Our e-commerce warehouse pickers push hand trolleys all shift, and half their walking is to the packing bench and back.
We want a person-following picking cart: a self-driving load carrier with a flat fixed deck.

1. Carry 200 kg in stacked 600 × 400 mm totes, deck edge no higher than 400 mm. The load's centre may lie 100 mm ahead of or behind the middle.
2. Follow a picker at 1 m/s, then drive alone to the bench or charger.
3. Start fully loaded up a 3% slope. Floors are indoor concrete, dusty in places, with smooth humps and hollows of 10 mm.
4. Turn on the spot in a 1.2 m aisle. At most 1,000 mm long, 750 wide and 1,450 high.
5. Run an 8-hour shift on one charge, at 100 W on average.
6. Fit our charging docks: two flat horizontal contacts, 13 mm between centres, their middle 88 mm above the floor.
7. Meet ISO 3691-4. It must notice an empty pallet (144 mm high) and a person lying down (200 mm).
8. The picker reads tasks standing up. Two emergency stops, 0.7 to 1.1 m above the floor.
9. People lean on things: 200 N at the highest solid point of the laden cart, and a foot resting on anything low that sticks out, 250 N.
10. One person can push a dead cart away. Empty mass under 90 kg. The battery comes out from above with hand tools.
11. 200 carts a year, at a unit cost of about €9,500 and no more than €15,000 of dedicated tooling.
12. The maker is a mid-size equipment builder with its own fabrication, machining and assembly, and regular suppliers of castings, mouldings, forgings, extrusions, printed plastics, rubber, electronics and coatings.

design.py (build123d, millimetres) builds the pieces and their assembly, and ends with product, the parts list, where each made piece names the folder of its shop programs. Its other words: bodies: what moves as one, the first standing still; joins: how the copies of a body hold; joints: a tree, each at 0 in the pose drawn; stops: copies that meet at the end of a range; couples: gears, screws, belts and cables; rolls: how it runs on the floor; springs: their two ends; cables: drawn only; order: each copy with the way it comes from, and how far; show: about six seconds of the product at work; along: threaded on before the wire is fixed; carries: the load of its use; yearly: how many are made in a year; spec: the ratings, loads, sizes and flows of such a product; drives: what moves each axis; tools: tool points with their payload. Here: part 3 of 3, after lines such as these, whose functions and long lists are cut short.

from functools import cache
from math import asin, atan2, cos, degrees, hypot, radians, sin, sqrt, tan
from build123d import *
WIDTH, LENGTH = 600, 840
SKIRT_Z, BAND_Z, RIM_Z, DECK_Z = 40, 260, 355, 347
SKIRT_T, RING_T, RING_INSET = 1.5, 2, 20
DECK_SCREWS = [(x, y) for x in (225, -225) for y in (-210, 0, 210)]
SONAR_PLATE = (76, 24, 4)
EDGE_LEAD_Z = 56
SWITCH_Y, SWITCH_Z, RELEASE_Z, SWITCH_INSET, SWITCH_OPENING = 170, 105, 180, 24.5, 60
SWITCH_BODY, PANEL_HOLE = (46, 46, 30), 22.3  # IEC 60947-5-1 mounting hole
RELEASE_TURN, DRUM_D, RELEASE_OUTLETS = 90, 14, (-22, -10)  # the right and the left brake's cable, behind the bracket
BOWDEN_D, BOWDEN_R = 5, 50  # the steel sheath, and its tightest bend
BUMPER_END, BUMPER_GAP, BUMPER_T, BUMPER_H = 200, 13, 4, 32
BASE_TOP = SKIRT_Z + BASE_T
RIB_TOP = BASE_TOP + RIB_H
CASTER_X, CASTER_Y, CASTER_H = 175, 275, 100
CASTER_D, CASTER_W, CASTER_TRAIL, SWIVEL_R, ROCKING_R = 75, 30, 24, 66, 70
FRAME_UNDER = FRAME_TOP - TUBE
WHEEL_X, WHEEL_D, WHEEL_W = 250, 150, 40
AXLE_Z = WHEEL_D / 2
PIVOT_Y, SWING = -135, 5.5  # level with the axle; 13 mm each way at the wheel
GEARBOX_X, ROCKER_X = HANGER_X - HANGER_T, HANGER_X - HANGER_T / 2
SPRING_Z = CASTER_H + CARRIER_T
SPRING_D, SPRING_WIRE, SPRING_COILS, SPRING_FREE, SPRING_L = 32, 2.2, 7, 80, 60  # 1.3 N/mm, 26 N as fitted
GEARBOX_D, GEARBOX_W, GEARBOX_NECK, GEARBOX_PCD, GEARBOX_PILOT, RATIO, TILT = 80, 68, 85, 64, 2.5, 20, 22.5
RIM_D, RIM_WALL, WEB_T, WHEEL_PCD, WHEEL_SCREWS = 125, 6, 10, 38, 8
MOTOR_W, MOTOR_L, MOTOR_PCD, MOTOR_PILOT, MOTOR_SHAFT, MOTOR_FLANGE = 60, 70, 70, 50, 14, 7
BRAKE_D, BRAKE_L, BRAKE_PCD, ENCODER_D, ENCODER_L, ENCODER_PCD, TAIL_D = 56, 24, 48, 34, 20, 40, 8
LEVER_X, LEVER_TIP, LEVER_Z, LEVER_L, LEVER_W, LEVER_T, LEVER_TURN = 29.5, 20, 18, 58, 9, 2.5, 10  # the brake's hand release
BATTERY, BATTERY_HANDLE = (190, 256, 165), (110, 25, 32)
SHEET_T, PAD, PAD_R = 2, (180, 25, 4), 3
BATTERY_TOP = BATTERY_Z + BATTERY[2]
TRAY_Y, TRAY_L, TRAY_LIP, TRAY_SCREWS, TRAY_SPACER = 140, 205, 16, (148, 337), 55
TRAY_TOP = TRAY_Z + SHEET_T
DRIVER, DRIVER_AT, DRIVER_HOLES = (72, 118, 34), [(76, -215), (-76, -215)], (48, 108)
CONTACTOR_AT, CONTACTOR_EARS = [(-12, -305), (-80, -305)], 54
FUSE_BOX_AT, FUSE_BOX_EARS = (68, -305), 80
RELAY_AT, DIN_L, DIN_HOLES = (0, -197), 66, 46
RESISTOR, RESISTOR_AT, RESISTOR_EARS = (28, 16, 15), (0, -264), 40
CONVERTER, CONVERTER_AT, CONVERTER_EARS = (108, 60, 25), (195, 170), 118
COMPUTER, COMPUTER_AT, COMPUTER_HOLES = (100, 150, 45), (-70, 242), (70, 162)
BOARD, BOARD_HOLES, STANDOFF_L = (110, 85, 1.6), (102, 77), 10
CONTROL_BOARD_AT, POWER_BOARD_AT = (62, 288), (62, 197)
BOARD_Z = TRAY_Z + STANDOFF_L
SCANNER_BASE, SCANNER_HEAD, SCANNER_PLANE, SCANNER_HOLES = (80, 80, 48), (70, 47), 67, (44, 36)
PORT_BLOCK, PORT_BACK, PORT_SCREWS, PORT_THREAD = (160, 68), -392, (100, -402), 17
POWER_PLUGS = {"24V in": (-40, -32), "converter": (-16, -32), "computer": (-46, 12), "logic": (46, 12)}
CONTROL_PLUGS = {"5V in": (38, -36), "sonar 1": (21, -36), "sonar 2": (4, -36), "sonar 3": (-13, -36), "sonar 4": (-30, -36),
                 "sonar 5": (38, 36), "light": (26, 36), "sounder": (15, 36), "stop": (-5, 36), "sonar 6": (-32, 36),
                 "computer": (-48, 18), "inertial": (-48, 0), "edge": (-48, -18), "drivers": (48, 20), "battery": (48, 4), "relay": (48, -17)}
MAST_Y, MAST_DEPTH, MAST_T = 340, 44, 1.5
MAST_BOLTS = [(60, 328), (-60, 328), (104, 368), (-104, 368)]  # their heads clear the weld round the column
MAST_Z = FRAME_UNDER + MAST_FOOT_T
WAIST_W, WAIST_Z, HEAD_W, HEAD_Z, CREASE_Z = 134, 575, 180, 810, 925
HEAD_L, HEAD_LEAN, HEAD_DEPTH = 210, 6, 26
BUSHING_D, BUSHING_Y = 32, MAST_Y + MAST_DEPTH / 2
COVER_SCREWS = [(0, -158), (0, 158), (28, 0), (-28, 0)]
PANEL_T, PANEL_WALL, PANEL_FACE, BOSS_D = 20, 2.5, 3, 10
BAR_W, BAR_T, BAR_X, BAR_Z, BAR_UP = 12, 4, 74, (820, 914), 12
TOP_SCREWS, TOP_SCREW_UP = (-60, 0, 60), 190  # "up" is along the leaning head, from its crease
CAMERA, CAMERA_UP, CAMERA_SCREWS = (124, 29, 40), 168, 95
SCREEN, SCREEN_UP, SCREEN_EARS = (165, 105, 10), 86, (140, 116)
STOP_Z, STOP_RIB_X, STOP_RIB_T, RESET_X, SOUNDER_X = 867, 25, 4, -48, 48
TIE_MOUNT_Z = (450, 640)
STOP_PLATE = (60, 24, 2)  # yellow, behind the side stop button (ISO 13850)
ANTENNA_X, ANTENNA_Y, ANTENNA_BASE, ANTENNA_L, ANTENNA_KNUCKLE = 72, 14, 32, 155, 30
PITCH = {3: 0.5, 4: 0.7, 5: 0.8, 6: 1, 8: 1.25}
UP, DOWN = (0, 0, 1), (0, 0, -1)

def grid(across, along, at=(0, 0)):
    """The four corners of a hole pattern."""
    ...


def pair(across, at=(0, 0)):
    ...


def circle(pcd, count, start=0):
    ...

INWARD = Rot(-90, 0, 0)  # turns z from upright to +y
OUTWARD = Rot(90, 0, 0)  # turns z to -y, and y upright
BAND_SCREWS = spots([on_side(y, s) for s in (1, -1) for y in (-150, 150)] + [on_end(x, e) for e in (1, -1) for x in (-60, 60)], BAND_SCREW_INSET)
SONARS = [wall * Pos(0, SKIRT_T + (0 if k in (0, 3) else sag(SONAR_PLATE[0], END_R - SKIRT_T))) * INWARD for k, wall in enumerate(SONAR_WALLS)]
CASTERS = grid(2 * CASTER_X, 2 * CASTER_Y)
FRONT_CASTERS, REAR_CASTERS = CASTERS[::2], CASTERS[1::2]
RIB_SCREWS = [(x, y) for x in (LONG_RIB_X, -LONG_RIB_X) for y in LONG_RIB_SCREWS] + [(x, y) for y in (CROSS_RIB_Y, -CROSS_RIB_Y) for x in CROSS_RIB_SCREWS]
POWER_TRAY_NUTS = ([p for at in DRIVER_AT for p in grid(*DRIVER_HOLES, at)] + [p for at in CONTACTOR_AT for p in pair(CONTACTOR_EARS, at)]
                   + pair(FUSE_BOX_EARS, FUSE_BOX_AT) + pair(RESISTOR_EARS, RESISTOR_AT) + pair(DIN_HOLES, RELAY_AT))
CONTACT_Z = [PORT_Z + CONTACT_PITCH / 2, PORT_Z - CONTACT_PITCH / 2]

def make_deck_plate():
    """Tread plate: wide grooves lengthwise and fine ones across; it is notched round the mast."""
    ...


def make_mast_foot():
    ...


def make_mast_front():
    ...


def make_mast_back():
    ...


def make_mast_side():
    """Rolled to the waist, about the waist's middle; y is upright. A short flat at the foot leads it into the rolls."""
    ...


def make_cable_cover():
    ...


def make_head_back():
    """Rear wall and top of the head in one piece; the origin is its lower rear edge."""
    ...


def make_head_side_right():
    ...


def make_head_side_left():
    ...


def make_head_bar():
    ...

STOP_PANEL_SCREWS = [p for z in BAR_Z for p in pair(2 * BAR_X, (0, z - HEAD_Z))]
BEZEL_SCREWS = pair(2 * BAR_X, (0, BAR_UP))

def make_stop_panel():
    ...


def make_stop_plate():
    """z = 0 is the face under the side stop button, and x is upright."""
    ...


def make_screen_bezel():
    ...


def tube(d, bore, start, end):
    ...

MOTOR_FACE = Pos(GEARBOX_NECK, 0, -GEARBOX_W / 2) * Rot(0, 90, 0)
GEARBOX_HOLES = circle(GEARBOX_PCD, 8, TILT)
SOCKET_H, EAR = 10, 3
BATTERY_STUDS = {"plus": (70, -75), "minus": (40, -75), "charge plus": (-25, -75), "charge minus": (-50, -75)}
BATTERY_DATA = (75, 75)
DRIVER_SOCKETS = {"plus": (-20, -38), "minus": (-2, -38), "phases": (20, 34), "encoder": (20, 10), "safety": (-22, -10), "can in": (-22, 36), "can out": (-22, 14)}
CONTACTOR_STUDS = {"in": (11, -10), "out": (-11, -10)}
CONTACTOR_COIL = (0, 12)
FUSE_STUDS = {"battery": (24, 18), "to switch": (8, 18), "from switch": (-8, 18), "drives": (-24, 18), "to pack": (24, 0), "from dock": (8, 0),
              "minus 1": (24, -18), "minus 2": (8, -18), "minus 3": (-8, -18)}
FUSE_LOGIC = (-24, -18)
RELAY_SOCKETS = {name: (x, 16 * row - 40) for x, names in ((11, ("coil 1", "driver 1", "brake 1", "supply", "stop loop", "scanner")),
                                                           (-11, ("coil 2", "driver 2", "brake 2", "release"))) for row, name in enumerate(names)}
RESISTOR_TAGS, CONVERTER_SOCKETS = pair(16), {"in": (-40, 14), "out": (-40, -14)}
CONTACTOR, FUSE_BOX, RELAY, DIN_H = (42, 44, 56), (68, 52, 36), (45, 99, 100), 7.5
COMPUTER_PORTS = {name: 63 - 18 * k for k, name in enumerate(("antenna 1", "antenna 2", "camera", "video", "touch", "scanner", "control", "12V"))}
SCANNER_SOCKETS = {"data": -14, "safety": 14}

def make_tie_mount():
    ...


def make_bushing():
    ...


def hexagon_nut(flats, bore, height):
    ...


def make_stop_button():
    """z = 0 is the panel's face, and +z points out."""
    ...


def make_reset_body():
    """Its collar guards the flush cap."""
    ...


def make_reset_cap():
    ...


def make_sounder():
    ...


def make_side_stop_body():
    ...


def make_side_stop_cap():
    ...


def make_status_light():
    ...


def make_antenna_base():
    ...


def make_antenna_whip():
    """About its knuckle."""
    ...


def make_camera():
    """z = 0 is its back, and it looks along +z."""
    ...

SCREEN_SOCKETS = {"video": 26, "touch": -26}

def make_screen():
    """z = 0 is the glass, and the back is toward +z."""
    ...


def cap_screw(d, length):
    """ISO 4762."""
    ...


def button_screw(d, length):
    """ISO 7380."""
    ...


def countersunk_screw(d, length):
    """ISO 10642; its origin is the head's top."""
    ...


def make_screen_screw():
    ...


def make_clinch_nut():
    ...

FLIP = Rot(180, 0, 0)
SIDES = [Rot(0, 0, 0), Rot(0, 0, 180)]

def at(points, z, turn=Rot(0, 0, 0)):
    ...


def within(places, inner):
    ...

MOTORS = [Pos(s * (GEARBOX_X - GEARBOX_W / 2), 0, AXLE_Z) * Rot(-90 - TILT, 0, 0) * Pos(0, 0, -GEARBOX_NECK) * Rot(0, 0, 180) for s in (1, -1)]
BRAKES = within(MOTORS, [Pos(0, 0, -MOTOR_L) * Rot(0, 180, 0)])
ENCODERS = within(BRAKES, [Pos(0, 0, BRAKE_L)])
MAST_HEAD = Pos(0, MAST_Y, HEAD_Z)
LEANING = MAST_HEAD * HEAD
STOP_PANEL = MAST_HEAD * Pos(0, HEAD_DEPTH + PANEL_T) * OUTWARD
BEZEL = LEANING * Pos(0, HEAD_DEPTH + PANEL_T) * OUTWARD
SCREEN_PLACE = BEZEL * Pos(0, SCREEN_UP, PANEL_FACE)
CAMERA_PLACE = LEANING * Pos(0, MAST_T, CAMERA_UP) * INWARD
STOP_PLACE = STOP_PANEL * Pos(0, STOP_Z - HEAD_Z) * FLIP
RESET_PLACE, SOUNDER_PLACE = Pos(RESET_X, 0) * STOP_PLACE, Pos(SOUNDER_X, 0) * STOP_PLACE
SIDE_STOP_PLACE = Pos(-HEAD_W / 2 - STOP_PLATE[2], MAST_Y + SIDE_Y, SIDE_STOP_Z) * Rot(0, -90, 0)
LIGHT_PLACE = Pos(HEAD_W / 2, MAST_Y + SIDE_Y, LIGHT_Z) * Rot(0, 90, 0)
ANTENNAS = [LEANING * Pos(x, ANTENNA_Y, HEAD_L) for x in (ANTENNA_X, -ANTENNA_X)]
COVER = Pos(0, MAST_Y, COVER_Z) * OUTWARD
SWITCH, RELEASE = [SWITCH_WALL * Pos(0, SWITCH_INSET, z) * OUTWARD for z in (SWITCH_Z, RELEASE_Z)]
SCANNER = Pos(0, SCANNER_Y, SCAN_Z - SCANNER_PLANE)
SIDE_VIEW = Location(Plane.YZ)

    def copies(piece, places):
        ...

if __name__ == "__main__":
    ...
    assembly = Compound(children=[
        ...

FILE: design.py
        *copies(button_screw(4, 8), at(BAND_SCREWS, BAND_Z - RING_T, FLIP)),  # Band screw
        Pos(0, 0, DECK_Z) * make_deck_plate(),  # Deck plate-1
        *copies(countersunk_screw(5, 10), at(DECK_SCREWS, DECK_Z)),  # Deck screw

        Pos(0, 0, FRAME_UNDER) * make_mast_foot(),  # Mast foot-1
        *copies(cap_screw(8, 20), at(MAST_BOLTS, MAST_Z)),  # Mast screw
        Pos(0, BUSHING_Y, MAST_Z) * make_bushing(),  # Cable bushing-1
        Pos(0, MAST_Y) * OUTWARD * make_mast_back(),  # Mast back-1
        Pos(0, MAST_Y + MAST_DEPTH - MAST_T) * OUTWARD * make_mast_front(),  # Mast front-1
        *copies(make_mast_side(), [Pos(0, BUSHING_Y, WAIST_Z) * side * Pos(WAIST_W / 2, 0) * OUTWARD for side in SIDES]),  # Mast side
        *copies(make_clinch_nut(), within([COVER], at(COVER_SCREWS, -MAST_T, FLIP))),  # Cover nut
        *copies(make_tie_mount(), [Pos(0, MAST_Y + MAST_DEPTH - MAST_T, z) * OUTWARD for z in TIE_MOUNT_Z]),  # Tie mount
        COVER * make_cable_cover(),  # Cable cover-1
        *copies(button_screw(4, 6), within([COVER], at(COVER_SCREWS, MAST_T))),  # Cover screw
        MAST_HEAD * make_head_back(),  # Head back-1
        MAST_HEAD * Pos((HEAD_W - MAST_T) / 2, 0) * SIDE_VIEW * make_head_side_right(),  # Head side right-1
        MAST_HEAD * Pos((MAST_T - HEAD_W) / 2, 0) * SIDE_VIEW * make_head_side_left(),  # Head side left-1
        *copies(make_head_bar(), [*[STOP_PANEL * Pos(0, z - HEAD_Z, PANEL_T) for z in BAR_Z], BEZEL * Pos(0, BAR_UP, PANEL_T)]),  # Head bar
        STOP_PANEL * make_stop_panel(),  # Stop panel-1
        BEZEL * make_screen_bezel(),  # Screen bezel-1
        *copies(button_screw(4, 25), within([STOP_PANEL], at(STOP_PANEL_SCREWS, 0, FLIP)) + within([BEZEL], at(BEZEL_SCREWS, 0, FLIP))),  # Panel screw
        *copies(tube(5, 4, -6, 0), [LEANING * OUTWARD * Pos(x, TOP_SCREW_UP, -MAST_T) for x in TOP_SCREWS]),  # Bezel insert
        *copies(cap_screw(4, 8), [LEANING * OUTWARD * Pos(x, TOP_SCREW_UP) for x in TOP_SCREWS]),  # Bezel screw
        SCREEN_PLACE * make_screen(),  # Touch screen-1
        *copies(make_screen_screw(), within([SCREEN_PLACE], at(grid(*SCREEN_EARS), SCREEN[2]))),  # Screen screw
        CAMERA_PLACE * make_camera(),  # Depth camera-1
        *copies(button_screw(4, 6), within([CAMERA_PLACE], at(pair(CAMERA_SCREWS), -MAST_T, FLIP))),  # Camera screw
        STOP_PLACE * make_stop_button(),  # Stop button-1
        STOP_PLACE * Pos(0, 0, -PANEL_FACE) * FLIP * hexagon_nut(27, 22, 5),  # Switch nut-2
        RESET_PLACE * make_reset_body(),  # Reset button-1
        RESET_PLACE * Pos(0, 0, 1) * make_reset_cap(),  # Reset cap-1
        RESET_PLACE * Pos(0, 0, -PANEL_FACE) * FLIP * hexagon_nut(19, 16, 3),  # Reset nut-1
        SOUNDER_PLACE * make_sounder(),  # Sounder-1
        SOUNDER_PLACE * Pos(0, 0, -PANEL_FACE) * FLIP * hexagon_nut(27, 22, 5),  # Switch nut-4
        SIDE_STOP_PLACE * make_stop_plate(),  # Stop plate-1
        SIDE_STOP_PLACE * make_side_stop_body(),  # Side stop button-1
        SIDE_STOP_PLACE * Pos(0, 0, 9) * make_side_stop_cap(),  # Side stop cap-1
        SIDE_STOP_PLACE * Pos(0, 0, -STOP_PLATE[2] - MAST_T) * FLIP * hexagon_nut(19, 16, 3),  # Reset nut-2
        LIGHT_PLACE * make_status_light(),  # Status light-1
        *copies(make_antenna_base(), ANTENNAS),  # Antenna base
        *copies(make_antenna_whip(), [base * Pos(0, 0, ANTENNA_BASE) * Rot(-HEAD_LEAN, -turn, 0) for base, turn in zip(ANTENNAS, (0, ANTENNA_KNUCKLE))]),  # Antenna whip
        *copies(hexagon_nut(8, 6.35, 2), within(ANTENNAS, [Pos(0, 0, -MAST_T) * FLIP])),  # Antenna nut
    ])


# ---------------------------------------------------------------- harness

def lead(d, colour, corners, radius=None):
    """A cable on the chassis: straight runs, with corners of this radius or of 3.6 diameters."""
    points, radius = [Vector(p) for p in corners], radius or 3.6 * d
    ways = [(b - a).normalized() for a, b in zip(points, points[1:])]
    through = [(points[0], ways[0])]
    for corner, a, b in zip(points[1:], ways, ways[1:]):
        half = radians(a.get_angle(b)) / 2
        if half > 0.01:
            back, bulge = radius * tan(half), radius * (1 / cos(half) - 1)
            through += [(corner - a * back, a), (corner + (b - a).normalized() * bulge, (a + b).normalized()), (corner + b * back, b)]
    through.append((points[-1], ways[-1]))
    return {"d": d, "finish": f"{colour} rubber", "through": [["chassis", list(p), list(w)] for p, w in through]}


def run(d, colour, start, end, z, *vias):
    """Both ends rise or drop to the height z, where the cable runs through the vias."""
    level = [tuple(start[-1])[:2], *vias, tuple(end[-1])[:2]]
    return lead(d, colour, [*start, *[(x, y, z) for x, y in level], *end[::-1]])


def slack_loop(d, colour, body, socket, end, *over):
    """From a socket that rides on the rocker, in a free arch down to a socket on the power tray; it may pass over a point in a direction."""
    up, end = Plane(socket).z_dir, Vector(end[0])
    return {"d": d, "finish": f"{colour} rubber", "through": [
        [body, list(socket.position), list(up)], [body, list(socket.position + up * 15), list(up)], *[["chassis", at, way] for at, way in over],
        ["chassis", list(end + Vector(0, 0, 30 - 20 * len(over))), DOWN], ["chassis", list(end), DOWN]]}

def release_cable(k, side, y, z, rise, *vias):
    """A Bowden cable from a brake's lever, through the sheath stop on its arm and a free bow, over an arch down to the release handle's drum."""
    ahead = list(Plane(BRAKES[k]).z_dir * -1)
    on_lever, in_stop, behind = map(list, path(BRAKES[k], *[(LEVER_TIP, LEVER_L, z) for z in (LEVER_Z - LEVER_W / 2, 0, -20)]))
    outlet = path(RELEASE * Pos(-DRUM_D / 2, SWITCH_BODY[1] / 2, RELEASE_OUTLETS[k]), (0, rise, 0), (0, 0, 0))
    nipple = RELEASE * Rot(0, 0, -RELEASE_TURN / 2) * Pos(-DRUM_D / 2, 0, RELEASE_OUTLETS[k])
    cable = lead(BOWDEN_D, "black", [(behind[0], 20, z), (behind[0], y, z), *vias, *outlet], BOWDEN_R)
    cable["through"][:0] = [[f"{side} brake lever", on_lever, ahead], [f"{side} carrier", in_stop, ahead], [f"{side} carrier", behind, ahead]]
    cable["through"].append(["release handle", list(nipple.position), DOWN])
    return cable


def path(place, *points):
    return [(place * Pos(*p)).position for p in points]


def on_top(unit, z, socket):
    return [Vector(unit[0] + socket[0], unit[1] + socket[1], z)]


def battery(name):
    return on_top((0, 0), BATTERY_TOP + SOCKET_H, BATTERY_STUDS.get(name, BATTERY_DATA))


def fuse(name):
    return on_top(FUSE_BOX_AT, TRAY_TOP + FUSE_BOX[2] + SOCKET_H, FUSE_STUDS.get(name, FUSE_LOGIC))


def contactor(k, name):
    return on_top(CONTACTOR_AT[k], TRAY_TOP + CONTACTOR[2] + SOCKET_H, CONTACTOR_STUDS.get(name, CONTACTOR_COIL))


def driver(k, name):
    return on_top(DRIVER_AT[k], TRAY_TOP + DRIVER[2] + SOCKET_H, DRIVER_SOCKETS[name])


def relay(name):
    return on_top(RELAY_AT, TRAY_TOP + DIN_H + RELAY[2] + SOCKET_H, RELAY_SOCKETS[name])


def power(name):
    return on_top(POWER_BOARD_AT, BOARD_Z + BOARD[2], POWER_PLUGS[name])


def control(name):
    return on_top(CONTROL_BOARD_AT, BOARD_Z + BOARD[2], CONTROL_PLUGS[name])


def computer(name):
    return path(Pos(COMPUTER_AT[0] + COMPUTER[0] / 2 + 6, COMPUTER_AT[1] + COMPUTER_PORTS[name], TRAY_TOP + 22), (0, 0), (20, 0))


def converter(name):
    return on_top(CONVERTER_AT, BASE_TOP + CONVERTER[2] + SOCKET_H, CONVERTER_SOCKETS[name])


def resistor(k):
    return on_top(RESISTOR_AT, TRAY_TOP + RESISTOR[2] + SOCKET_H, RESISTOR_TAGS[k])


def scanner(name):
    """Under the control tray, to the gap behind it."""
    socket = (SCANNER * Pos(SCANNER_SOCKETS[name], -SCANNER_BASE[1] / 2 - SOCKET_H, 20)).position
    return [socket, (socket.X, 280, socket.Z), (3 * socket.X, 220, socket.Z), (3 * socket.X, GAP_Y, socket.Z)]


def main_switch(side, x):
    return [*path(SWITCH * Pos(11 * side, 0, -SWITCH_BODY[2] - SOCKET_H), (0, 0, 0), (0, 0, -25)), (x, 215, SWITCH_Z)]


def sonar(k):
    return path(SONARS[k - 1] * Pos(0, -16, SONAR_PLATE[2] + 8), (0, 0, 0), (0, -20, 0), (0, -20, 45))


def down_the_mast(upper, x, row):
    """The lead slants in below the neck, then falls plumb through the bushing, in one of two rows."""
    return [*upper, (tuple(upper[-1])[0], BUSHING_Y + 5 * row, 790), (x, BUSHING_Y + 5 * row, 700), (x, BUSHING_Y + 5 * row, FRAME_UNDER)]


def antenna(side):
    return down_the_mast(path(LEANING, *[(side * x, y, z) for x, y, z in ((ANTENNA_X, ANTENNA_Y, HEAD_L - 9), (ANTENNA_X, ANTENNA_Y, 120), (58, 6, 60), (58, 6, 0))])
                         + [(side * 58, MAST_Y + 6, 840)], 9 * side, 1)


def screen(name, x):
    at_socket = [(SCREEN_SOCKETS[name], y, z) for y, z in ((28, SCREEN_UP - 10), (28, 60), (14, 30), (14, 0))]
    return down_the_mast(path(LEANING, *at_socket) + [(SCREEN_SOCKETS[name], MAST_Y + 14, 840)], x, -1)


GAP_Y = (BATTERY[1] / 2 + 1 + SHEET_T + TRAY_Y) / 2  # between the battery and the trays
CHARGE_PLUS = [(25, PORT_BACK + 4, CONTACT_Z[0]), (25, -360, CONTACT_Z[0])]
CHARGE_MINUS = [(-25, PORT_BACK + 4, CONTACT_Z[1]), (-25, -300, CONTACT_Z[1]), (-50, -220, CONTACT_Z[1]), (-50, -GAP_Y, CONTACT_Z[1])]
INERTIAL = [(0, 26, BASE_TOP + 11), (0, 50, BASE_TOP + 11), (0, 80, RIB_TOP - 4), (0, GAP_Y, RIB_TOP - 4)]
EDGE = [(0, LENGTH / 2 + BUMPER_GAP + BUMPER_T, EDGE_LEAD_Z), (0, 300, EDGE_LEAD_Z), (15, 220, 80), (15, GAP_Y, 80)]
CAMERA_LEAD = down_the_mast(path(LEANING, (0, MAST_T + 10, CAMERA_UP - 19.5), (0, MAST_T + 10, 60), (0, 8, 0)) + [(0, MAST_Y + 8, 860), (15, MAST_Y + 8, 825)], 3, 1)
STOP_LEAD = down_the_mast([(0, BUSHING_Y - 2, STOP_Z - 10), (0, BUSHING_Y - 2, 845), (-8, BUSHING_Y - 6, 818)], -3, 1)
SOUNDER_LEAD = down_the_mast([(SOUNDER_X, BUSHING_Y + 2, STOP_Z - 10), (SOUNDER_X, BUSHING_Y + 2, 848), (SOUNDER_X - 10, BUSHING_Y - 5, 828)], -9, -1)
LIGHT_LEAD = down_the_mast(path(LIGHT_PLACE, (0, 0, 0), (0, 0, -38)), 9, -1)
SIDE_STOP_LEAD = [*path(SIDE_STOP_PLACE, (0, 0, -24), (0, 0, -45)), (-22, BUSHING_Y - 2, 898), (0, BUSHING_Y - 2, 898), (0, BUSHING_Y - 2, STOP_Z + 10)]
RESET_LEAD = [(RESET_X + 7, BUSHING_Y + 1.5, STOP_Z), (-10, BUSHING_Y + 1.5, STOP_Z)]
RELEASE_LEAD = path(RELEASE * Pos(0, 16, -SWITCH_BODY[2] - SOCKET_H), (0, 0, 0), (0, 0, -40))
SECOND_LUG = path(Pos(contactor(1, "out")[0]), (0, -3, -2), (0, -28, -2))
PRECHARGE_LUGS = [path(Pos(contactor(1, "in")[0]), (0, -3, -2), (0, -20, -2)), path(Pos(contactor(1, "out")[0]), (-3, 0, -2), (-20, 0, -2))]
MOTOR_LEAD_OVER = [[], [([-115, -140, 240], [1, -1, 0])]]  # the left motor's lead hangs in a loose tie from the duct, clear of the battery strap's edge

# Rails; each fuse is smaller than what IEC 60204-1 lets its wire carry
#   25.6 V, 40 A  battery > main fuse > main switch > fuse box, 10 mm2
#   25.6 V, 30 A  slow fuse > contactor 1 > contactor 2 > both servo drivers (10 A each, 27 A for two seconds), 6 mm2
#   25.6 V, 7.5 A fuse > power board (3.6 A at most) > converter, 1.5 mm2
#   24 V, 2.5 A   converter, regulated > safety relay (3 W) > laser scanner (6 W), both contactor coils (8 W), both brakes (14 W), the drivers' logic (6 W): 1.6 A
#   12 V, 5 A     power board > computer (25 W) > camera and screen on its USB (6 W): 2.6 A
#   5 V, 1 A      power board > fuse > control board > ultrasonic modules, inertial unit, light, sounder: 0.4 A
#   29 V, 20 A    charging contacts > fuse > the battery's switched charge input (15 A), 4 mm2
# Each motor and encoder hangs on the servo driver of its side by its own slack loop; the drivers and the battery hang on the control board's CAN.
# Camera, screen, antennas and the scanner's data hang on the computer. The sounder warns before each start and all through reversing.
# Stop circuit, in two channels and without the computer:
#   The safety relay reads the scanner's two safety outputs, both stop buttons in series, the safety edge, the release handle's switch, the reset button,
#   both encoders as the drivers repeat them, and both contactors' mirror contacts. It feeds the brake coils itself; to stop, it cuts them, the drivers'
#   safe torque off inputs and both contactors. The drivers' logic stays on. To start, it closes contactor 1, and contactor 2 half a second later, when
#   the resistor across that one has charged the drivers with 1.2 A at most.
#   protective field reaches 1.65 m ahead of the bumper, and it shrinks with the speed. The relay holds reversing, turning on the spot and docking under 0.3 m/s.
#   With only the edge pressed, the reset button lets the cart back off; without power, the release handle lifts both brakes.
# Leads that run fore and aft lie in the two ducts, and the mast's leads are tied to its two mounts. Ties, ring lugs and loose plugs are left out
CABLES = [
    run(7, "red", battery("plus"), fuse("battery"), 280),
    run(7, "black", battery("minus"), fuse("minus 1"), 280),
    run(7, "red", fuse("to switch"), main_switch(1, -157), 306, (-157, -190)),
    run(7, "red", main_switch(-1, -147), fuse("from switch"), 298, (-147, -190)),
    run(6, "red", fuse("drives"), contactor(0, "in"), 212),
    run(6, "red", contactor(0, "out"), contactor(1, "in"), 212),
    run(6, "red", contactor(1, "out"), driver(1, "plus"), 212),
    run(6, "red", SECOND_LUG, driver(0, "plus"), 234, (20, -280)),
    run(6, "black", fuse("minus 2"), driver(0, "minus"), 200, (115, -285)),
    run(6, "black", fuse("minus 3"), driver(1, "minus"), 200, (10, -272)),
    *[run(3, "red", lug, resistor(k), 220) for k, lug in enumerate(PRECHARGE_LUGS)],
    run(4.5, "red", CHARGE_PLUS, fuse("from dock"), 192),
    run(4.5, "red", fuse("to pack"), battery("charge plus"), 268),
    run(4.5, "black", CHARGE_MINUS, battery("charge minus"), 268),
    run(5, "grey", fuse("logic"), power("24V in"), 284, (138, -175), (138, 190)),
    run(5, "grey", power("converter"), converter("in"), 176),
    run(5, "grey", converter("out"), relay("supply"), 266, (152, -150)),
    run(4, "black", power("computer"), computer("12V"), 176),
    run(3.5, "grey", power("logic"), control("5V in"), 152),
    run(4, "yellow", relay("coil 1"), contactor(0, "coil"), 256),
    run(4, "yellow", relay("coil 2"), contactor(1, "coil"), 256),
    *[run(5, "yellow", relay(f"driver {k + 1}"), driver(k, "safety"), 260) for k in (0, 1)],
    run(5, "yellow", control("relay"), relay("stop loop"), 292, (131, 175), (131, -175)),
    run(6, "yellow", scanner("safety"), relay("scanner"), 304, (60, 200), (140, 200), (140, -185)),
    run(3.5, "yellow", RELEASE_LEAD, relay("release"), 290, (-139, 185), (-139, -175)),
    run(5, "yellow", STOP_LEAD, control("stop"), 240),
    lead(4, "yellow", SIDE_STOP_LEAD),
    lead(3, "yellow", RESET_LEAD),
    run(4, "yellow", EDGE, control("edge"), 152),
    run(3, "grey", SOUNDER_LEAD, control("sounder"), 232, (10, 340)),
    run(4, "blue", control("drivers"), driver(0, "can in"), 292, (145, 175), (145, -190)),
    run(4, "blue", driver(0, "can out"), driver(1, "can in"), 184, (32, -254), (-32, -254)),
    run(4, "blue", control("battery"), battery("data"), 264),
    run(4, "black", computer("control"), control("computer"), 176),
    run(4.5, "green", scanner("data"), computer("scanner"), 208),
    run(3.5, "grey", INERTIAL, control("inertial"), 152),
    run(4, "black", CAMERA_LEAD, computer("camera"), 268, (35, 340)),
    run(4.5, "black", screen("video", 3), computer("video"), 232, (-5, 285)),
    run(3.5, "black", screen("touch", -3), computer("touch"), 272),
    run(2.5, "black", antenna(1), computer("antenna 1"), 236, (35, 315)),
    run(2.5, "black", antenna(-1), computer("antenna 2"), 236, (-30, 325)),
    run(3, "grey", LIGHT_LEAD, control("light"), 244),
    run(3, "grey", sonar(1), control("sonar 1"), 284, (159, -175), (159, 175)),
    run(3, "grey", sonar(2), control("sonar 2"), 284, (145, -175), (145, 175)),
    run(3, "grey", sonar(3), control("sonar 3"), 288, (-131, -175), (-131, 175)),
    run(3, "grey", sonar(4), control("sonar 4"), 284, (-131, -175), (-131, 175)),
    run(3, "grey", sonar(5), control("sonar 5"), 252),
    run(3, "grey", sonar(6), control("sonar 6"), 252),
    *[loop for k, (body, sign) in enumerate((("right carrier", 1), ("left carrier", -1))) for loop in (
        slack_loop(6, "orange", body, MOTORS[k] * Pos(0, MOTOR_W / 2 + 14, -MOTOR_L / 2) * INWARD, driver(k, "phases"), *MOTOR_LEAD_OVER[k]),
        slack_loop(3.5, "black", body, BRAKES[k] * Pos(0, BRAKE_D / 2 + 10, BRAKE_L / 2) * INWARD, relay(f"brake {k + 1}"), ([sign * 55, -192, 272], [-sign, 0, 0])),
        slack_loop(4.5, "green", body, ENCODERS[k] * Pos(0, ENCODER_D / 2 + 9, ENCODER_L / 2) * INWARD, driver(k, "encoder")))],
    release_cable(0, "right", 150, 185, 65, (-100, 150, 230), (-170, 150, 268)),
    release_cable(1, "left", 50, 180, 115)]


# ---------------------------------------------------------------- product

def each(name, first, last=None):
    """The names of copies first to last, or of the first so many."""
    first, last = (first, last) if last else (1, first)
    return [f"{name}-{k}" for k in range(first, last + 1)]


def of(side, **counts):
    """The copies on one side (0 right, 1 left), by how many each side has."""
    return [copy for name, n in counts.items() for copy in each(name.replace("_", " "), side * n + 1, side * n + n)]


def put(names, way=UP, travel=30):
    return {"put": [names] if isinstance(names, str) else names, "from": [round(v, 5) for v in way], "travel": travel}


def z_of(place, sign=1):
    return tuple(Plane(place).z_dir * sign)


def made(name, material, finish):
    return {name: {"folder": name.lower().replace(" ", "_"), "material": material, "finish": finish}}


def bought(name, what, finish, grams, material="steel", threads=(), **words):
    return {name: {"bought": what, "finish": finish, "material": material, "grams": grams, **words, **({"threads": list(threads)} if threads else {})}}


def thread(d, start, end, male=False, pitch=None):
    return {"male": male, "d": d, "pitch": pitch or PITCH[d], "from": list(start), "to": list(end)}


def tapped(d, points, start, end, place=Rot(0, 0, 0)):
    return [thread(d, (place * Pos(*p, start)).position, (place * Pos(*p, end)).position) for p in points]


ORANGE, FRAME_PAINT, STEEL, SHEET, BAR, PLATE = "#ee5a1c paint", "dark grey paint", "mild steel S235", "steel DC01", "aluminium 6061-T6", "aluminium 5052-H32"
STRONG = "structural steel S355"  # where a pull on the mast's head asks for it
MOTOR = "brushless servo motor 60 mm, 24 V 200 W, 0.64 Nm, 3000 rpm, with rear shaft"
GEARBOX = "right-angle bevel planetary gearbox 20:1, 30 Nm, keyed hollow output 20 mm"
BRAKE = "spring-applied brake 24 V 7 W, 1.3 Nm, with hand release lever"
RELEASE_UNIT = "quarter-turn cable release for two brakes, with detent and safety switch 24 V 1 A"
ENCODER = "incremental encoder 5 V, 2500 lines, with commutation tracks"
CASTER = "swivel plate caster 75 x 30, polyurethane, 100 kg"
RESET = "flush push button 16 mm with guard collar, 24 V 1 A"
SIDE_STOP = "latching mushroom stop button 16 mm, two normally closed contacts, 24 V 1 A"
ANTENNA = "knuckle antenna 2.4 and 5 GHz, with bulkhead jack"
DIAMOND = "diamond locating pin, hardened steel, without shoulder: shank 6 m6 x 10, head 5.98 (0/-0.01) x 10 with lands of 1 mm"
STANDARD = {
    "ISO7380 M6x20": ["Rib screw", "Port screw"], "ISO4762 M6x10": ["Pocket screw"], "ISO4762 M8x16": ["Caster screw"], "ISO4762 M6x55": ["Block screw"],
    "ISO4762 M8x20": ["Mast screw"], "ISO4762 M4x16": ["Motor screw"], "ISO2338 6x20": ["Dowel", "Block dowel"], "ISO4762 M6x20": ["Foot screw"],
    "ISO4762 M8x35": ["Hanger screw"], "BEARING 6004": ["Bearing outer ring", "Bearing inner ring"], "ISO7380 M8x20": ["End screw", "Pillar screw"],
    "ISO4762 M5x20": ["Wheel screw"], "ISO4762 M6x35": ["Gearbox screw"], "ISO4762 M3x30": ["Brake screw"], "ISO4762 M3x8": ["Encoder screw"],
    "ISO7380 M4x8": ["Inertial unit screw", "Converter screw", "Unit screw", "Band screw"], "ISO7380 M5x12": ["Battery tray screw"], "ISO4762 M6x12": ["Strap screw"],
    "CLINCH M4": ["Tray nut", "Cover nut"], "ISO7380 M4x6": ["Rail screw", "Cover screw", "Camera screw"],
    "STANDOFF M3x10": ["Standoff"], "ISO7380 M3x6": ["Board screw", "Sonar screw"], "ISO4762 M5x12": ["Bracket screw"], "ISO4762 M4x10": ["Scanner screw"],
    "ISO4762 M4x20": ["Contact screw"], "ISO7380 M5x10": ["Bumper screw"], "ISO10642 M5x10": ["Deck screw"], "ISO7380 M4x25": ["Panel screw"],
    "ISO7380 M4x10": ["Skirt screw"], "ISO4762 M5x10": ["Switch bracket screw", "Tray screw"],
    "INSERT M4x6": ["Bezel insert"], "ISO4762 M4x8": ["Bezel screw"], "TAPPING 2.9x9.5": ["Screen screw"]}

PIECES = {
    **made("Base plate", PLATE, "aluminium"), **made("Cross rib", BAR, "aluminium"), **made("Long rib", BAR, "aluminium"),
    **made("Caster pocket", STEEL, "zinc steel"), **made("Frame rail", STEEL, FRAME_PAINT), **made("Cross tube", STEEL, FRAME_PAINT),
    **made("Frame post", STEEL, FRAME_PAINT), **made("Post foot", STEEL, FRAME_PAINT), **made("Deck lug", STEEL, FRAME_PAINT),
    **made("Outrigger", STEEL, FRAME_PAINT), **made("Switch bracket", PLATE, "aluminium"), **made("Strap foam", "foam", "black rubber"),
    **made("Mast seat", STRONG, FRAME_PAINT), **made("Pivot pin", "alloy steel 42CrMo4", "blackened steel"), **made("Support post", BAR, "aluminium"),
    **made("Pivot block", BAR, "aluminium"), **made("Stop washer", "rubber NR", "black rubber"), **made("Spring", "spring steel", "blackened steel"),
    **made("Stop sleeve", "acetal (POM)", "white plastic"), **made("Carrier", BAR, "aluminium"), **made("Hanger", BAR, "aluminium"),
    **made("Outer spacer", "steel C45", "blackened steel"), **made("Inner spacer", "steel C45", "blackened steel"),
    **made("Wheel shaft", "alloy steel 42CrMo4", "blackened steel"), **made("End washer", "steel C45", "blackened steel"), **made("Wheel", BAR, "aluminium"),
    **made("Battery tray", PLATE, "aluminium"), **made("Battery pad", "rubber EPDM", "black rubber"), **made("Battery strap", STEEL, "zinc steel"),
    **made("Spring post", STEEL, FRAME_PAINT), **made("Power tray", PLATE, "aluminium"), **made("Control tray", PLATE, "aluminium"),
    **made("Control board", "FR4", "green plastic"), **made("Power board", "FR4", "green plastic"), **made("Scanner bracket", PLATE, "aluminium"),
    **made("Port block", "phenolic laminate", "#70482e plastic"), **made("Charging contact", "copper", "nickel"),
    **made("Bumper strip", "stainless steel 304", "stainless steel"), **made("Bumper arm", "stainless steel 304", "stainless steel"),
    **made("Skirt", SHEET, ORANGE), **made("Skirt ring", SHEET, ORANGE), **made("Side tab", STEEL, ORANGE), **made("End tab", STEEL, ORANGE),
    **made("Sonar plate", STEEL, ORANGE),
    **made("Band rim", "aluminium 6063-T6", "#1c1c1c paint"), **made("Band rubber", "rubber EPDM", "black rubber"), **made("Deck plate", PLATE, "aluminium"),
    **made("Mast foot", STRONG, ORANGE), **made("Mast back", SHEET, ORANGE), **made("Mast front", SHEET, ORANGE), **made("Mast side", STRONG, ORANGE),
    **made("Cable cover", SHEET, ORANGE), **made("Head back", SHEET, ORANGE), **made("Head side right", STRONG, ORANGE), **made("Head side left", STRONG, ORANGE),
    **made("Head bar", STEEL, ORANGE), **made("Stop panel", "PETG", "yellow plastic"), **made("Stop plate", "PETG", "yellow plastic"), **made("Screen bezel", "PETG", "black plastic"),
    **made("Pivot foot", STEEL, FRAME_PAINT),
    **{name: {"bought": size} for size, names in STANDARD.items() for name in names},
    **bought("Caster plate", CASTER, "zinc steel", 270), **bought("Caster fork", CASTER, "zinc steel", 280),
    **bought("Caster wheel", CASTER, "dark grey plastic", 190, "TPU"),
    **bought("Weld nut", "hexagon weld nut DIN 929 M8", FRAME_PAINT, 6, STEEL, tapped(8, [(0, 0)], -1, 6.5)),
    **bought("Tube plug", "ribbed insert for square tube 25 x 25 x 2", "black plastic", 3, "LDPE"),
    **bought("Cable duct", "self-adhesive wiring duct 40 x 40 with lid, 315 long", "grey plastic", 105, "PVC"),
    **bought("Tie mount", "self-adhesive cable tie mount 19 x 19", "black plastic", 1, "PA6"),
    **bought("Pivot bush", "flanged plain bush 25 x 28 x 16, steel-backed PTFE", "steel", 18),
    **bought("Bore circlip", "circlip DIN 472 42 x 1.75", "blackened steel", 5.4, "spring steel", flexible=True),
    **bought("Shaft circlip", "circlip DIN 471 20 x 1.2", "blackened steel", 1.3, "spring steel", flexible=True),
    **bought("Tray spacer", "hexagon spacer M5 x 55, male and female, 8 across flats", "aluminium", 8, "aluminium",
             [thread(5, (0, 0, 0), (0, 0, -10), True), thread(5, (0, 0, TRAY_SPACER), (0, 0, TRAY_SPACER - 12))]),
    **bought("Key", "parallel key DIN 6885 A 6 x 6 x 40", "steel", 11),
    **bought("Diamond pin", DIAMOND, "steel", 3.5), **bought("Block diamond pin", DIAMOND, "steel", 3.5),
    **bought("Tyre", "press-on polyurethane tyre 150 x 40 on a steel band, bore 125, 200 kg", "black rubber", 480),
    **bought("Gearbox case", GEARBOX, "aluminium", 1000, "aluminium", tapped(6, GEARBOX_HOLES, 0, -14) + tapped(4, circle(MOTOR_PCD, 4, 45), 0, -12, MOTOR_FACE)),
    **bought("Gearbox output", GEARBOX, "steel", 520), **bought("Gearbox input", GEARBOX, "steel", 130),
    **bought("Motor stator", MOTOR, "black paint", 700, "aluminium", tapped(3, circle(BRAKE_PCD, 3, 30), -MOTOR_L, 9 - MOTOR_L)),
    **bought("Motor rotor", MOTOR, "steel", 300),
    **bought("Brake body", BRAKE, "zinc steel", 300, "steel", tapped(3, pair(ENCODER_PCD), BRAKE_L, BRAKE_L - 8)), **bought("Brake disc", BRAKE, "steel", 30),
    **bought("Brake lever", BRAKE, "zinc steel", 15),
    **bought("Release body", RELEASE_UNIT, "black plastic", 110, "PA6-GF30", [thread(22, (0, 0, 0), (0, 0, 10), True, 1)]),
    **bought("Release drum", RELEASE_UNIT, "zinc steel", 20), **bought("Release handle", "handle of the brake release", "yellow plastic", 8, "PA6"),
    **bought("Encoder body", ENCODER, "black plastic", 30, "PBT-GF30"), **bought("Encoder disc", ENCODER, "aluminium", 5, "aluminium"),
    **bought("Inertial unit", "six-axis inertial unit 5 V 0.3 W, serial port at logic level", "black paint", 45, "aluminium"),
    **bought("Battery", "LiFePO4 battery pack 25.6 V 40 Ah, 60 A, with BMS protection, thermistor, switched charge input and carrying handle", "#2a4f9a plastic", 10500, "ABS"),
    **bought("Servo driver", "low-voltage servo driver 24 V 10 A, 30 A peak, CANopen, with safe torque off, logic supply and encoder output", "black paint", 280, "aluminium"),
    **bought("Contactor", "DC contactor 80 A, coil 24 V 4 W with suppressor, with mirror contact", "black plastic", 190, "PBT-GF30"),
    **bought("Fuse box", "fuse box 32 V with minus bar: main 40 A, drives 30 A, charge 20 A, logic 7.5 A", "dark grey plastic", 180, "PA6-GF30"),
    **bought("Precharge resistor", "aluminium-housed resistor 22 ohm 25 W", "aluminium", 15, "aluminium"),
    **bought("Converter", "DC/DC converter, 9 to 36 V in, regulated 24 V 60 W out", "aluminium", 290, "aluminium"),
    **bought("DIN rail", "top-hat rail 35 x 7.5 EN 60715, 66 long", "zinc steel", 22),
    **bought("Safety relay", "configurable two-channel safety relay 24 V 3 W, with speed monitor, six safe outputs of 2 A and manual reset", "yellow plastic", 350, "PA6"),
    **bought("Computer", "fanless computer 12 V 25 W with WLAN", "dark grey paint", 850, "aluminium"),
    **bought("Laser scanner", "safety laser scanner 270 degrees, 24 V 6 W, PL d, switched protective fields to 5 m, two safety outputs, Ethernet data to 20 m",
             "black plastic", 800, "aluminium", tapped(4, grid(*SCANNER_HOLES), 0, 9)),
    **bought("Safety edge", "pressure-sensitive safety edge 20 x 36, two normally closed channels, 24 V", "black rubber", 480, "rubber EPDM"),
    **bought("Ultrasonic module", "ultrasonic range module 40 kHz, 5 V 15 mA", "black plastic", 15, "ABS"),
    **bought("Grommet", "grommet for an 8 mm hole", "black rubber", 1, "rubber EPDM"),
    **bought("Main switch", "battery isolator switch 48 V 100 A", "black plastic", 110, "PA6-GF30", [thread(22, (0, 0, 0), (0, 0, 10), True, 1)]),
    **bought("Switch handle", "handle of the battery isolator", "red plastic", 8, "PA6"),
    **bought("Switch nut", "panel nut M22 x 1", "black plastic", 3, "PA6-GF30", [thread(22, (0, 0, 0), (0, 0, 5), pitch=1)]),
    **bought("Cable bushing", "snap bushing for a 32 mm hole", "black plastic", 3, "PA6"),
    **bought("Touch screen", "touch screen 7 inch, HDMI and USB, 5 V 3 W", "#101820 plastic", 260, "glass"),
    **bought("Depth camera", "stereo depth camera, USB 3, 5 V 3 W", "#30343a paint", 130, "aluminium", tapped(4, pair(CAMERA_SCREWS), 0, 7)),
    **bought("Stop button", "emergency stop button 22 mm, two normally closed contacts, 24 V 2 A", "red plastic", 45, "PA6", [thread(22, (0, 0, 0), (0, 0, -12), True, 1)]),
    **bought("Reset button", RESET, "chrome", 20, "brass", [thread(16, (0, 0, 0), (0, 0, -10), True, 1)]), **bought("Reset cap", RESET, "blue plastic", 1, "PA6"),
    **bought("Side stop button", SIDE_STOP, "chrome", 20, "brass", [thread(16, (0, 0, 0), (0, 0, -10), True, 1)]), **bought("Side stop cap", SIDE_STOP, "red plastic", 8, "PA6"),
    **bought("Reset nut", "panel nut M16 x 1", "chrome", 3, "brass", [thread(16, (0, 0, 0), (0, 0, 3), pitch=1)]),
    **bought("Sounder", "panel sounder 22 mm, 5 V 0.3 W, 90 dB", "black plastic", 20, "ABS", [thread(22, (0, 0, 0), (0, 0, -12), True, 1)]),
    **bought("Status light", "self-adhesive LED light bar 5 V 0.5 W", "#7a3cd8 plastic", 14, "PC"),
    **bought("Antenna base", ANTENNA, "black plastic", 9, "brass", [thread(6.35, (0, 0, 0), (0, 0, -9), True, 0.706)]),
    **bought("Antenna whip", ANTENNA, "black plastic", 9, "TPE"),
    **bought("Antenna nut", "SMA nut 1/4-36", "brass", 0.4, "brass", [thread(6.35, (0, 0, 0), (0, 0, 2), pitch=0.706)]),
}

SIDE_NAMES = ("right", "left")
CASTER_NAMES = ("front right", "rear right", "front left", "rear left")
BODIES = {"chassis": ["Base plate-1"], "release handle": ["Release drum-1", "Release handle-1"]}
JOINTS = [{"name": "brake release", "type": "hinge", "on": "chassis", "moves": "release handle", "at": list(RELEASE.position), "axis": z_of(RELEASE),
           "range": [0, RELEASE_TURN], "holds_by": ["Release body-1", "Release drum-1"]}]
STOPS, COUPLES, DRIVES, MODULES, MODULE_JOINS = [], [], [], [], []
for k, (side, sign) in enumerate(zip(SIDE_NAMES, (1, -1))):
    n, out, inboard, tail = k + 1, (sign, 0, 0), (-sign, 0, 0), z_of(MOTORS[k], -1)
    bump_washer, caster_screws = f"Stop washer-{n + 2}", each("Caster screw", 8 * n - 3, 8 * n)
    BODIES[f"{side} carrier"] = [bump_washer, f"Caster plate-{2 * n}", *caster_screws] + of(
        k, Carrier=1, Pivot_bush=2, Hanger=1, Dowel=1, Diamond_pin=1, Hanger_screw=2, Bearing_outer_ring=2, Outer_spacer=1, Bore_circlip=1, Gearbox_case=1,
        Gearbox_screw=4, Motor_stator=1, Motor_screw=4, Brake_body=1, Brake_screw=3, Encoder_body=1, Encoder_screw=2)
    BODIES[f"{side} wheel"] = of(k, Wheel_shaft=1, Bearing_inner_ring=2, Inner_spacer=1, Shaft_circlip=1, Key=1, Gearbox_output=1, Wheel=1, Tyre=1, Wheel_screw=WHEEL_SCREWS)
    BODIES[f"{side} rotor"] = of(k, Motor_rotor=1, Gearbox_input=1, Brake_disc=1, Encoder_disc=1)
    BODIES[f"{side} brake lever"] = of(k, Brake_lever=1)
    # on a flat floor the rocker stands at 0; a hump under the drive wheel turns it one way and a dip the other
    JOINTS += [
        {"name": f"{side} suspension", "type": "hinge", "on": "chassis", "moves": f"{side} carrier", "at": [sign * ROCKER_X, PIVOT_Y, AXLE_Z], "axis": [1, 0, 0], "range": [-SWING, SWING]},
        {"name": f"{side} wheel", "type": "hinge", "on": f"{side} carrier", "moves": f"{side} wheel", "at": [sign * WHEEL_X, 0, AXLE_Z], "axis": [-1, 0, 0]},
        {"name": f"{side} rotor", "type": "hinge", "on": f"{side} carrier", "moves": f"{side} rotor", "at": list(MOTORS[k].position), "axis": z_of(MOTORS[k])},
        {"name": f"{side} brake lever", "type": "hinge", "on": f"{side} carrier", "moves": f"{side} brake lever",
         "at": list((BRAKES[k] * Pos(LEVER_X, 0, LEVER_Z)).position), "axis": [-1, 0, 0], "range": [0, LEVER_TURN]}]
    STOPS += [{"joint": f"{side} suspension", "at": SWING, "between": [f"Carrier-{n}", f"Stop washer-{n}"]},
              {"joint": f"{side} suspension", "at": -SWING, "between": [bump_washer, f"Stop sleeve-{n}"]}]
    COUPLES += [{"follows": f"{side} rotor", "drive": f"{side} wheel", "ratio": sign * RATIO, "between": [f"Gearbox input-{n}", f"Gearbox output-{n}"], "unit": True},
                {"follows": f"{side} brake lever", "drive": "brake release", "ratio": LEVER_TURN / RELEASE_TURN, "cable": True}]
    # 0.64 Nm x 20 x 0.88 = 11 Nm, or 147 N at the tyre, which 465 N press down when laden; 3000 rpm / 20 = 900 degrees a second, 1.18 m/s
    DRIVES.append({"joint": f"{side} wheel", "by": [f"Motor stator-{n}", f"Motor rotor-{n}"], "rated": 11, "peak": 30, "speed": 900, "brake": True})
    MODULE_JOINS += ([[part, f"Hanger-{n}", "press"] for part in of(k, Dowel=1, Diamond_pin=1, Pivot_bush=2)]
                     + [[dowel, f"Pivot block-{n}", "press"] for dowel in of(k, Block_dowel=1, Block_diamond_pin=1)]
                     + [[inner, f"Wheel shaft-{n}", "press"] for inner in of(k, Bearing_inner_ring=2)] + [[f"Tyre-{n}", f"Wheel-{n}", "press"]]
                     + [[f"Bore circlip-{n}", f"Hanger-{n}", "snap"], [f"Shaft circlip-{n}", f"Wheel shaft-{n}", "snap"]]
                     + [[bump_washer, f"Carrier-{n}", "glue"], [f"Stop washer-{n}", f"Support post-{n}", "glue"]])
    MODULES += [
        {"group": f"{side} wheel", "steps": [put(f"Wheel-{n}"), put(f"Tyre-{n}", inboard, 50)]},
        # each diamond pin is held by its flats and pressed in with its lands across the line of the two pins, within 2 degrees
        {"group": f"{side} block", "steps": [put(f"Pivot block-{n}"), put(of(k, Block_dowel=1, Block_diamond_pin=1), DOWN)]},
        # the shaft is pressed in against a sleeve on the inboard bearing's inner ring
        {"group": f"{side} module", "steps": [
            put(f"Hanger-{n}"), put(f"Pivot bush-{2 * n - 1}", inboard), put(f"Pivot bush-{2 * n}", out), put(of(k, Dowel=1, Diamond_pin=1)),
            put([f"Bearing outer ring-{2 * n - 1}", f"Bearing inner ring-{2 * n - 1}"], inboard, 50),
            put(of(k, Outer_spacer=1, Inner_spacer=1), inboard, 40), put([f"Bearing outer ring-{2 * n}", f"Bearing inner ring-{2 * n}"], inboard, 30),
            put(f"Bore circlip-{n}", inboard), put(f"Wheel shaft-{n}", out, 120), put(f"Shaft circlip-{n}", inboard, 90), put(f"Key-{n}", (0, sign, 0), 20),
            put(f"Pivot pin-{n}", inboard, 110), put(f"@{side} block", out, 70), put(f"End washer-{n}", out), put(f"End screw-{n}", out),
            put(of(k, Gearbox_case=1, Gearbox_output=1, Gearbox_input=1), inboard, 90), put(of(k, Gearbox_screw=4), out, 60),
            put(of(k, Motor_stator=1, Motor_rotor=1), tail, 50), put(of(k, Motor_screw=4), tail, 90),
            put(of(k, Brake_body=1, Brake_disc=1, Brake_lever=1), tail, 50), put(of(k, Brake_screw=3), tail, 45),
            put(of(k, Encoder_body=1, Encoder_disc=1), tail, 25), put(of(k, Encoder_screw=2), tail),
            put(f"Carrier-{n}", UP, 120), put(of(k, Hanger_screw=2), UP, 50), put(bump_washer),
            put([f"Caster {part}-{2 * n}" for part in ("plate", "fork", "wheel")], DOWN), put(caster_screws, DOWN, 20),
            put(f"@{side} wheel", out, 60), put(of(k, Wheel_screw=WHEEL_SCREWS), out, 40)]}]
for k, (name, (x, y), on) in enumerate(zip(CASTER_NAMES, CASTERS, ("chassis", "right carrier", "chassis", "left carrier")), 1):
    BODIES[f"{name} fork"], BODIES[f"{name} caster"] = [f"Caster fork-{k}"], [f"Caster wheel-{k}"]
    JOINTS += [{"name": f"{name} swivel", "type": "hinge", "on": on, "moves": f"{name} fork", "at": [x, y, CASTER_H], "axis": UP},
               {"name": f"{name} caster", "type": "hinge", "on": f"{name} fork", "moves": f"{name} caster", "at": [x, y - CASTER_TRAIL, CASTER_D / 2], "axis": [-1, 0, 0]}]


def joined(these, those, how):
    """One join for each of these, to one copy or to the copy of the same place in a list."""
    return [[a, b, how] for a, b in zip(these, [those] * len(these) if isinstance(those, str) else those)]


JOINS = [
    # MIG fillets on the frame, in a jig that holds its threads to 0.2; TIG on skirt, bumper and mast, with the mast's outer seams ground flush
    *joined(each("Cross tube", 4), "Frame rail-1", "weld"), *joined(each("Cross tube", 4), "Frame rail-2", "weld"),
    *joined(each("Frame post", 4), ["Cross tube-1", "Cross tube-1", "Frame rail-1", "Frame rail-2"], "weld"),
    *joined(each("Post foot", 2) + each("Pivot foot", 2), each("Frame post", 4), "weld"), *joined(each("Spring post", 2), "Cross tube-4", "weld"),
    *joined(each("Outrigger", 5), ["Cross tube-1"] * 2 + ["Cross tube-4"] * 3, "weld"),
    *joined(each("Deck lug", 6), ["Frame rail-1"] * 3 + ["Frame rail-2"] * 3, "weld"),
    *joined(["Cross tube-1", *each("Frame post", 2), *each("Weld nut", 4)], "Mast seat-1", "weld"),
    *joined(each("Bumper arm", 4), "Bumper strip-1", "weld"),
    *joined(["Skirt ring-1", *each("Side tab", 4), *each("End tab", 4), *each("Sonar plate", 6)], "Skirt-1", "weld"),
    *joined(["Mast foot-1", *each("Mast side", 2), "Head back-1"], "Mast back-1", "weld"), *joined(["Mast foot-1", *each("Mast side", 2)], "Mast front-1", "weld"),
    *joined(each("Mast side", 2), "Mast foot-1", "weld"),  # the fillet on the foot, leg 1.5, runs unbroken round the column
    *joined(["Head back-1", *each("Head bar", 3)], "Head side right-1", "weld"), *joined(["Head back-1", *each("Head bar", 3)], "Head side left-1", "weld"),
    *joined(["Head side right-1", "Head side left-1"], each("Mast side", 2), "weld"),
    # contact adhesive under rubber, foam and stop plate; foam tape under light, ducts and tie mounts
    ["Safety edge-1", "Bumper strip-1", "glue"], ["Band rubber-1", "Band rim-1", "glue"], ["Status light-1", "Head side right-1", "glue"],
    ["Stop plate-1", "Head side left-1", "glue"],
    *joined(each("Battery pad", 2), "Battery tray-1", "glue"), *joined(each("Strap foam", 2), each("Battery strap", 2), "glue"),
    *joined(each("Cable duct", 2), "Cross tube-2", "glue"), *joined(each("Cable duct", 2), "Cross tube-3", "glue"), *joined(each("Tie mount", 2), "Mast front-1", "glue"),
    # nuts and standoffs are clinched, the knurled inserts melted in, the bushing snaps in, the plugs grip by ribs and the handles have a centre screw
    *joined(each("Tray nut", len(POWER_TRAY_NUTS) + 4), ["Power tray-1"] * len(POWER_TRAY_NUTS) + ["Control tray-1"] * 4, "press"),
    *joined(each("Standoff", 8), "Control tray-1", "press"), *joined(each("Cover nut", 4), "Mast back-1", "press"),
    *joined(each("Bezel insert", 3), "Screen bezel-1", "press"), ["Cable bushing-1", "Mast foot-1", "press"], ["Switch handle-1", "Main switch-1", "press"],
    *joined(each("Tube plug", 9), ["Frame rail-1"] * 2 + ["Frame rail-2"] * 2 + each("Outrigger", 5), "press"),
    ["Release handle-1", "Release drum-1", "press"], ["Safety relay-1", "DIN rail-1", "snap"],
    # every screw of chassis, casters, rockers, wheels, drives and mast foot is also set with medium threadlocker
    *MODULE_JOINS]

FRONT, REAR, RIGHT, LEFT = (0, 1, 0), (0, -1, 0), (1, 0, 0), (-1, 0, 0)
FACING, BEHIND, HEAD_UP = z_of(BEZEL, -1), z_of(BEZEL), z_of(LEANING)
ORDER = [
    {"group": "frame", "steps": [
        put("Frame rail-1"), put(each("Cross tube", 4), LEFT), put("Frame rail-2", LEFT), put(each("Deck lug", 6)), put(each("Frame post", 4) + each("Spring post", 2), DOWN),
        put(each("Post foot", 2) + each("Pivot foot", 2), DOWN), put(each("Outrigger", 2), FRONT), put(each("Outrigger", 3, 5), REAR), put("Mast seat-1", FRONT, 60), put(each("Weld nut", 4), DOWN),
        put([f"Tube plug-{k}" for k in (1, 3, 5, 6)], FRONT), put([f"Tube plug-{k}" for k in (2, 4, 7, 8, 9)], REAR), put(each("Cable duct", 2), DOWN)]},
    # safety edge and band rubber are strips that are laid on from one end
    {"group": "bumper", "steps": [put("Bumper strip-1"), put(each("Bumper arm", 4), DOWN, 50), put("Safety edge-1", UP, 50)]},
    {"group": "band", "steps": [put("Band rim-1"), put("Band rubber-1", DOWN, 100)]},
    {"group": "cover", "steps": [
        put("Skirt-1"), *[put(f"Sonar plate-{k}", z_of(place)) for k, place in enumerate(SONARS, 1)],
        put(each("Side tab", 4) + each("End tab", 4), DOWN), put("Skirt ring-1"),
        put("@band"), put(each("Band screw", 8), DOWN),
        *[step for k, place in enumerate(SONARS) for step in (put(f"Ultrasonic module-{k + 1}", z_of(place)), put(of(k, Sonar_screw=2), z_of(place)))]]},
    {"group": "bezel", "steps": [put("Screen bezel-1"), put(each("Bezel insert", 3), BEHIND), put("Touch screen-1", BEHIND, 50), put(each("Screen screw", 4), BEHIND)]},
    {"group": "stop panel", "steps": [put("Stop panel-1"), put(["Stop button-1", "Sounder-1"], FRONT, 40), put(["Reset button-1", "Reset cap-1"], FRONT, 40),
                                      put(["Switch nut-2", "Switch nut-4", "Reset nut-1"], REAR, 40)]},

    {"group": "mast", "steps": [
        put("Mast back-1"), put(each("Cover nut", 4), FRONT), put("Mast foot-1", DOWN), put(each("Mast side", 2), FRONT, 50), put("Mast front-1", FRONT),
        put("Head back-1"), put("Head side right-1", RIGHT), put("Head side left-1", LEFT), put(each("Head bar", 3), FRONT),
        {"put": ["Cable bushing-1"], "path": [[0, 0, 100], [0, -60, 0]]},
        put(each("Tie mount", 2), REAR, 60), put("Stop plate-1", LEFT),
        put(["Side stop button-1", "Side stop cap-1"], LEFT, 40), put("Reset nut-2", RIGHT), put("Status light-1", RIGHT),
        put(each("Antenna base", 2) + each("Antenna whip", 2), HEAD_UP), put(each("Antenna nut", 2), z_of(LEANING, -1), 15),
        put("Depth camera-1", FACING, 40), put(each("Camera screw", 2), BEHIND),
        # with head and window open, the mast's eight leads are drawn down through the bushing, plugged in at the top, tied and tested; their tails hang out of the foot
        put("@bezel", FACING, 60), put(each("Bezel screw", 3), BEHIND),
        put(each("Panel screw", 5, 6), FACING, 35), put("@stop panel", FRONT, 50), put(each("Panel screw", 4), FRONT, 35),
        put("Cable cover-1", REAR), put(each("Cover screw", 4), REAR)]},
    {"group": "port", "steps": [put("Port block-1"), put(each("Charging contact", 2), REAR), put(each("Contact screw", 4), FRONT)]},
    {"group": "switch", "steps": [put("Switch bracket-1"), put("Main switch-1", RIGHT), put("Switch nut-1", LEFT), put("Switch handle-1", LEFT),
                                  put(["Release body-1", "Release drum-1"], RIGHT), put("Switch nut-3", LEFT), put("Release handle-1", LEFT)]},
    {"group": "scanner", "steps": [put("Scanner bracket-1"), put("Laser scanner-1"), put(each("Scanner screw", 4), DOWN)]},
    {"group": "power tray", "steps": [
        put("Power tray-1"), put(each("Tray nut", len(POWER_TRAY_NUTS)), DOWN), put("DIN rail-1"), put(each("Rail screw", 2)),
        put("Safety relay-1"),
        put([*each("Servo driver", 2), *each("Contactor", 2), "Fuse box-1", "Precharge resistor-1"], UP, 120), put(each("Unit screw", len(POWER_TRAY_NUTS) - 2), UP, 120)]},
    {"group": "control tray", "steps": [
        put("Control tray-1"), put(each("Tray nut", len(POWER_TRAY_NUTS) + 1, len(POWER_TRAY_NUTS) + 4) + each("Standoff", 8), DOWN),
        put(["Computer-1", "Control board-1", "Power board-1"], UP, 60), put(each("Unit screw", len(POWER_TRAY_NUTS) - 1, len(POWER_TRAY_NUTS) + 2) + each("Board screw", 8), UP, 60)]},
    *[{"group": f"strap {k}", "steps": [put(f"Battery strap-{k}"), put(f"Strap foam-{k}", DOWN)]} for k in (1, 2)],
    *MODULES,
    # the bare plate takes all that is screwed to it from below; it then stands on an open trestle to the end
    put("Base plate-1"), put(each("Cross rib", 2)), put(each("Long rib", 2)), put(each("Support post", 2)), put("@port", UP, 80), put("@bumper", DOWN, 50),
    put(each("Rib screw", len(RIB_SCREWS)) + each("Pillar screw", 2) + each("Port screw", 2) + each("Bumper screw", 8), DOWN),
    put(each("Stop washer", 2)), put(each("Caster pocket", 2)), put(each("Pocket screw", 8), UP, 60),
    put(["Inertial unit-1", "Converter-1"]), put(each("Inertial unit screw", 2) + each("Converter screw", 2)),
    put("@switch", UP, 100), put(each("Switch bracket screw", 2), UP, 180),
    put("@right module", UP, 220), put("@left module", UP, 220), put(each("Block screw", 8), UP, 80),
    put("Battery tray-1", UP, 200), put(each("Battery tray screw", 4)), put(each("Battery pad", 2)),
    put("@scanner", UP, 100), put(each("Bracket screw", 4)),
    put(each("Tray spacer", 8)), put("@power tray", UP, 140), put("@control tray", UP, 140), put(each("Tray screw", 8), UP, 130),
    put(each("Spring", 2), UP, 90), put(each("Stop sleeve", 2), UP, 80), put("@frame", UP, 160), put(each("Foot screw", 8), UP, 260),
    put([f"Caster {part}-{k}" for k in (1, 3) for part in ("plate", "fork", "wheel")], DOWN, 80), put(each("Caster screw", 4) + each("Caster screw", 9, 12), DOWN, 20),
    put("@mast", UP, 60), {"put": each("Mast screw", 4), "path": [[0, 0, 60], [0, -100, 0]]},
    # harness and release cables are laid now, while the inertial unit lies open in the battery tray's window; the mast's tails plug in under its foot
    put("Battery-1", UP, 290), put("@strap 1", UP, 290), put("@strap 2", UP, 290), put(each("Strap screw", 4), UP, 290),
    # with the deck off the battery lifts out, and the cover's screws and the ultrasonic modules' plugs are reached from above
    {"put": ["@cover"], "path": [[0, 0, 330], [0, 60, 0], [0, 0, 1000]]}, put(each("Skirt screw", 8), UP, 320), put("Grommet-1", FRONT, 8),
    {"put": ["Deck plate-1"], "path": [[0, 0, 13], [0, -90, 0], [0, 0, 60]]}, put(each("Deck screw", 6))]

product = {
    "name": "Warehouse picking cart robot",
    "yearly": 200,
    "pieces": PIECES,
    "bodies": BODIES,
    "joins": JOINS,
    "joints": JOINTS,
    "stops": STOPS,
    "couples": COUPLES,
    "drives": DRIVES,
    "springs": [{"copy": f"Spring-{k + 1}", "from": ["chassis", [*at, SPRING_Z + SPRING_L]], "to": [f"{SIDE_NAMES[k]} carrier", [*at, SPRING_Z]]}
                for k, at in enumerate(REAR_CASTERS)],
    "rolls": {"along": [0, 1, 0], "wheels": [[f"{side} wheel", f"Tyre-{k}"] for k, side in enumerate(SIDE_NAMES, 1)]
              + [[f"{name} caster", f"Caster wheel-{k}"] for k, name in enumerate(CASTER_NAMES, 1)]},
    "tools": [{"on": "Deck plate-1", "at": [0, 0, DECK_Z], "payload_kg": 200}],
    "carries": [{"on": ["Deck plate-1"], "newtons": 1962}],
    "cables": CABLES,
    "order": ORDER,
    "show": [{"light": True, "seconds": 0.3}, {"move": {"roll": 1000}, "seconds": 2},
             {"move": {f"{name} swivel": 180 for name in CASTER_NAMES}, "seconds": 0.6}, {"move": {"roll": 0}, "seconds": 3.4},
             {"move": {f"{name} swivel": 0 for name in CASTER_NAMES}, "seconds": 0.6}],
    "spec": {"size": [None, None, 1290], "grams": 70000, "volts": 25.6, "watts": 100, "run_hours": 8,
             "loads": [{"on": "Deck plate-1", "newtons": 1962, "way": [0, 0, -1]}]},
}
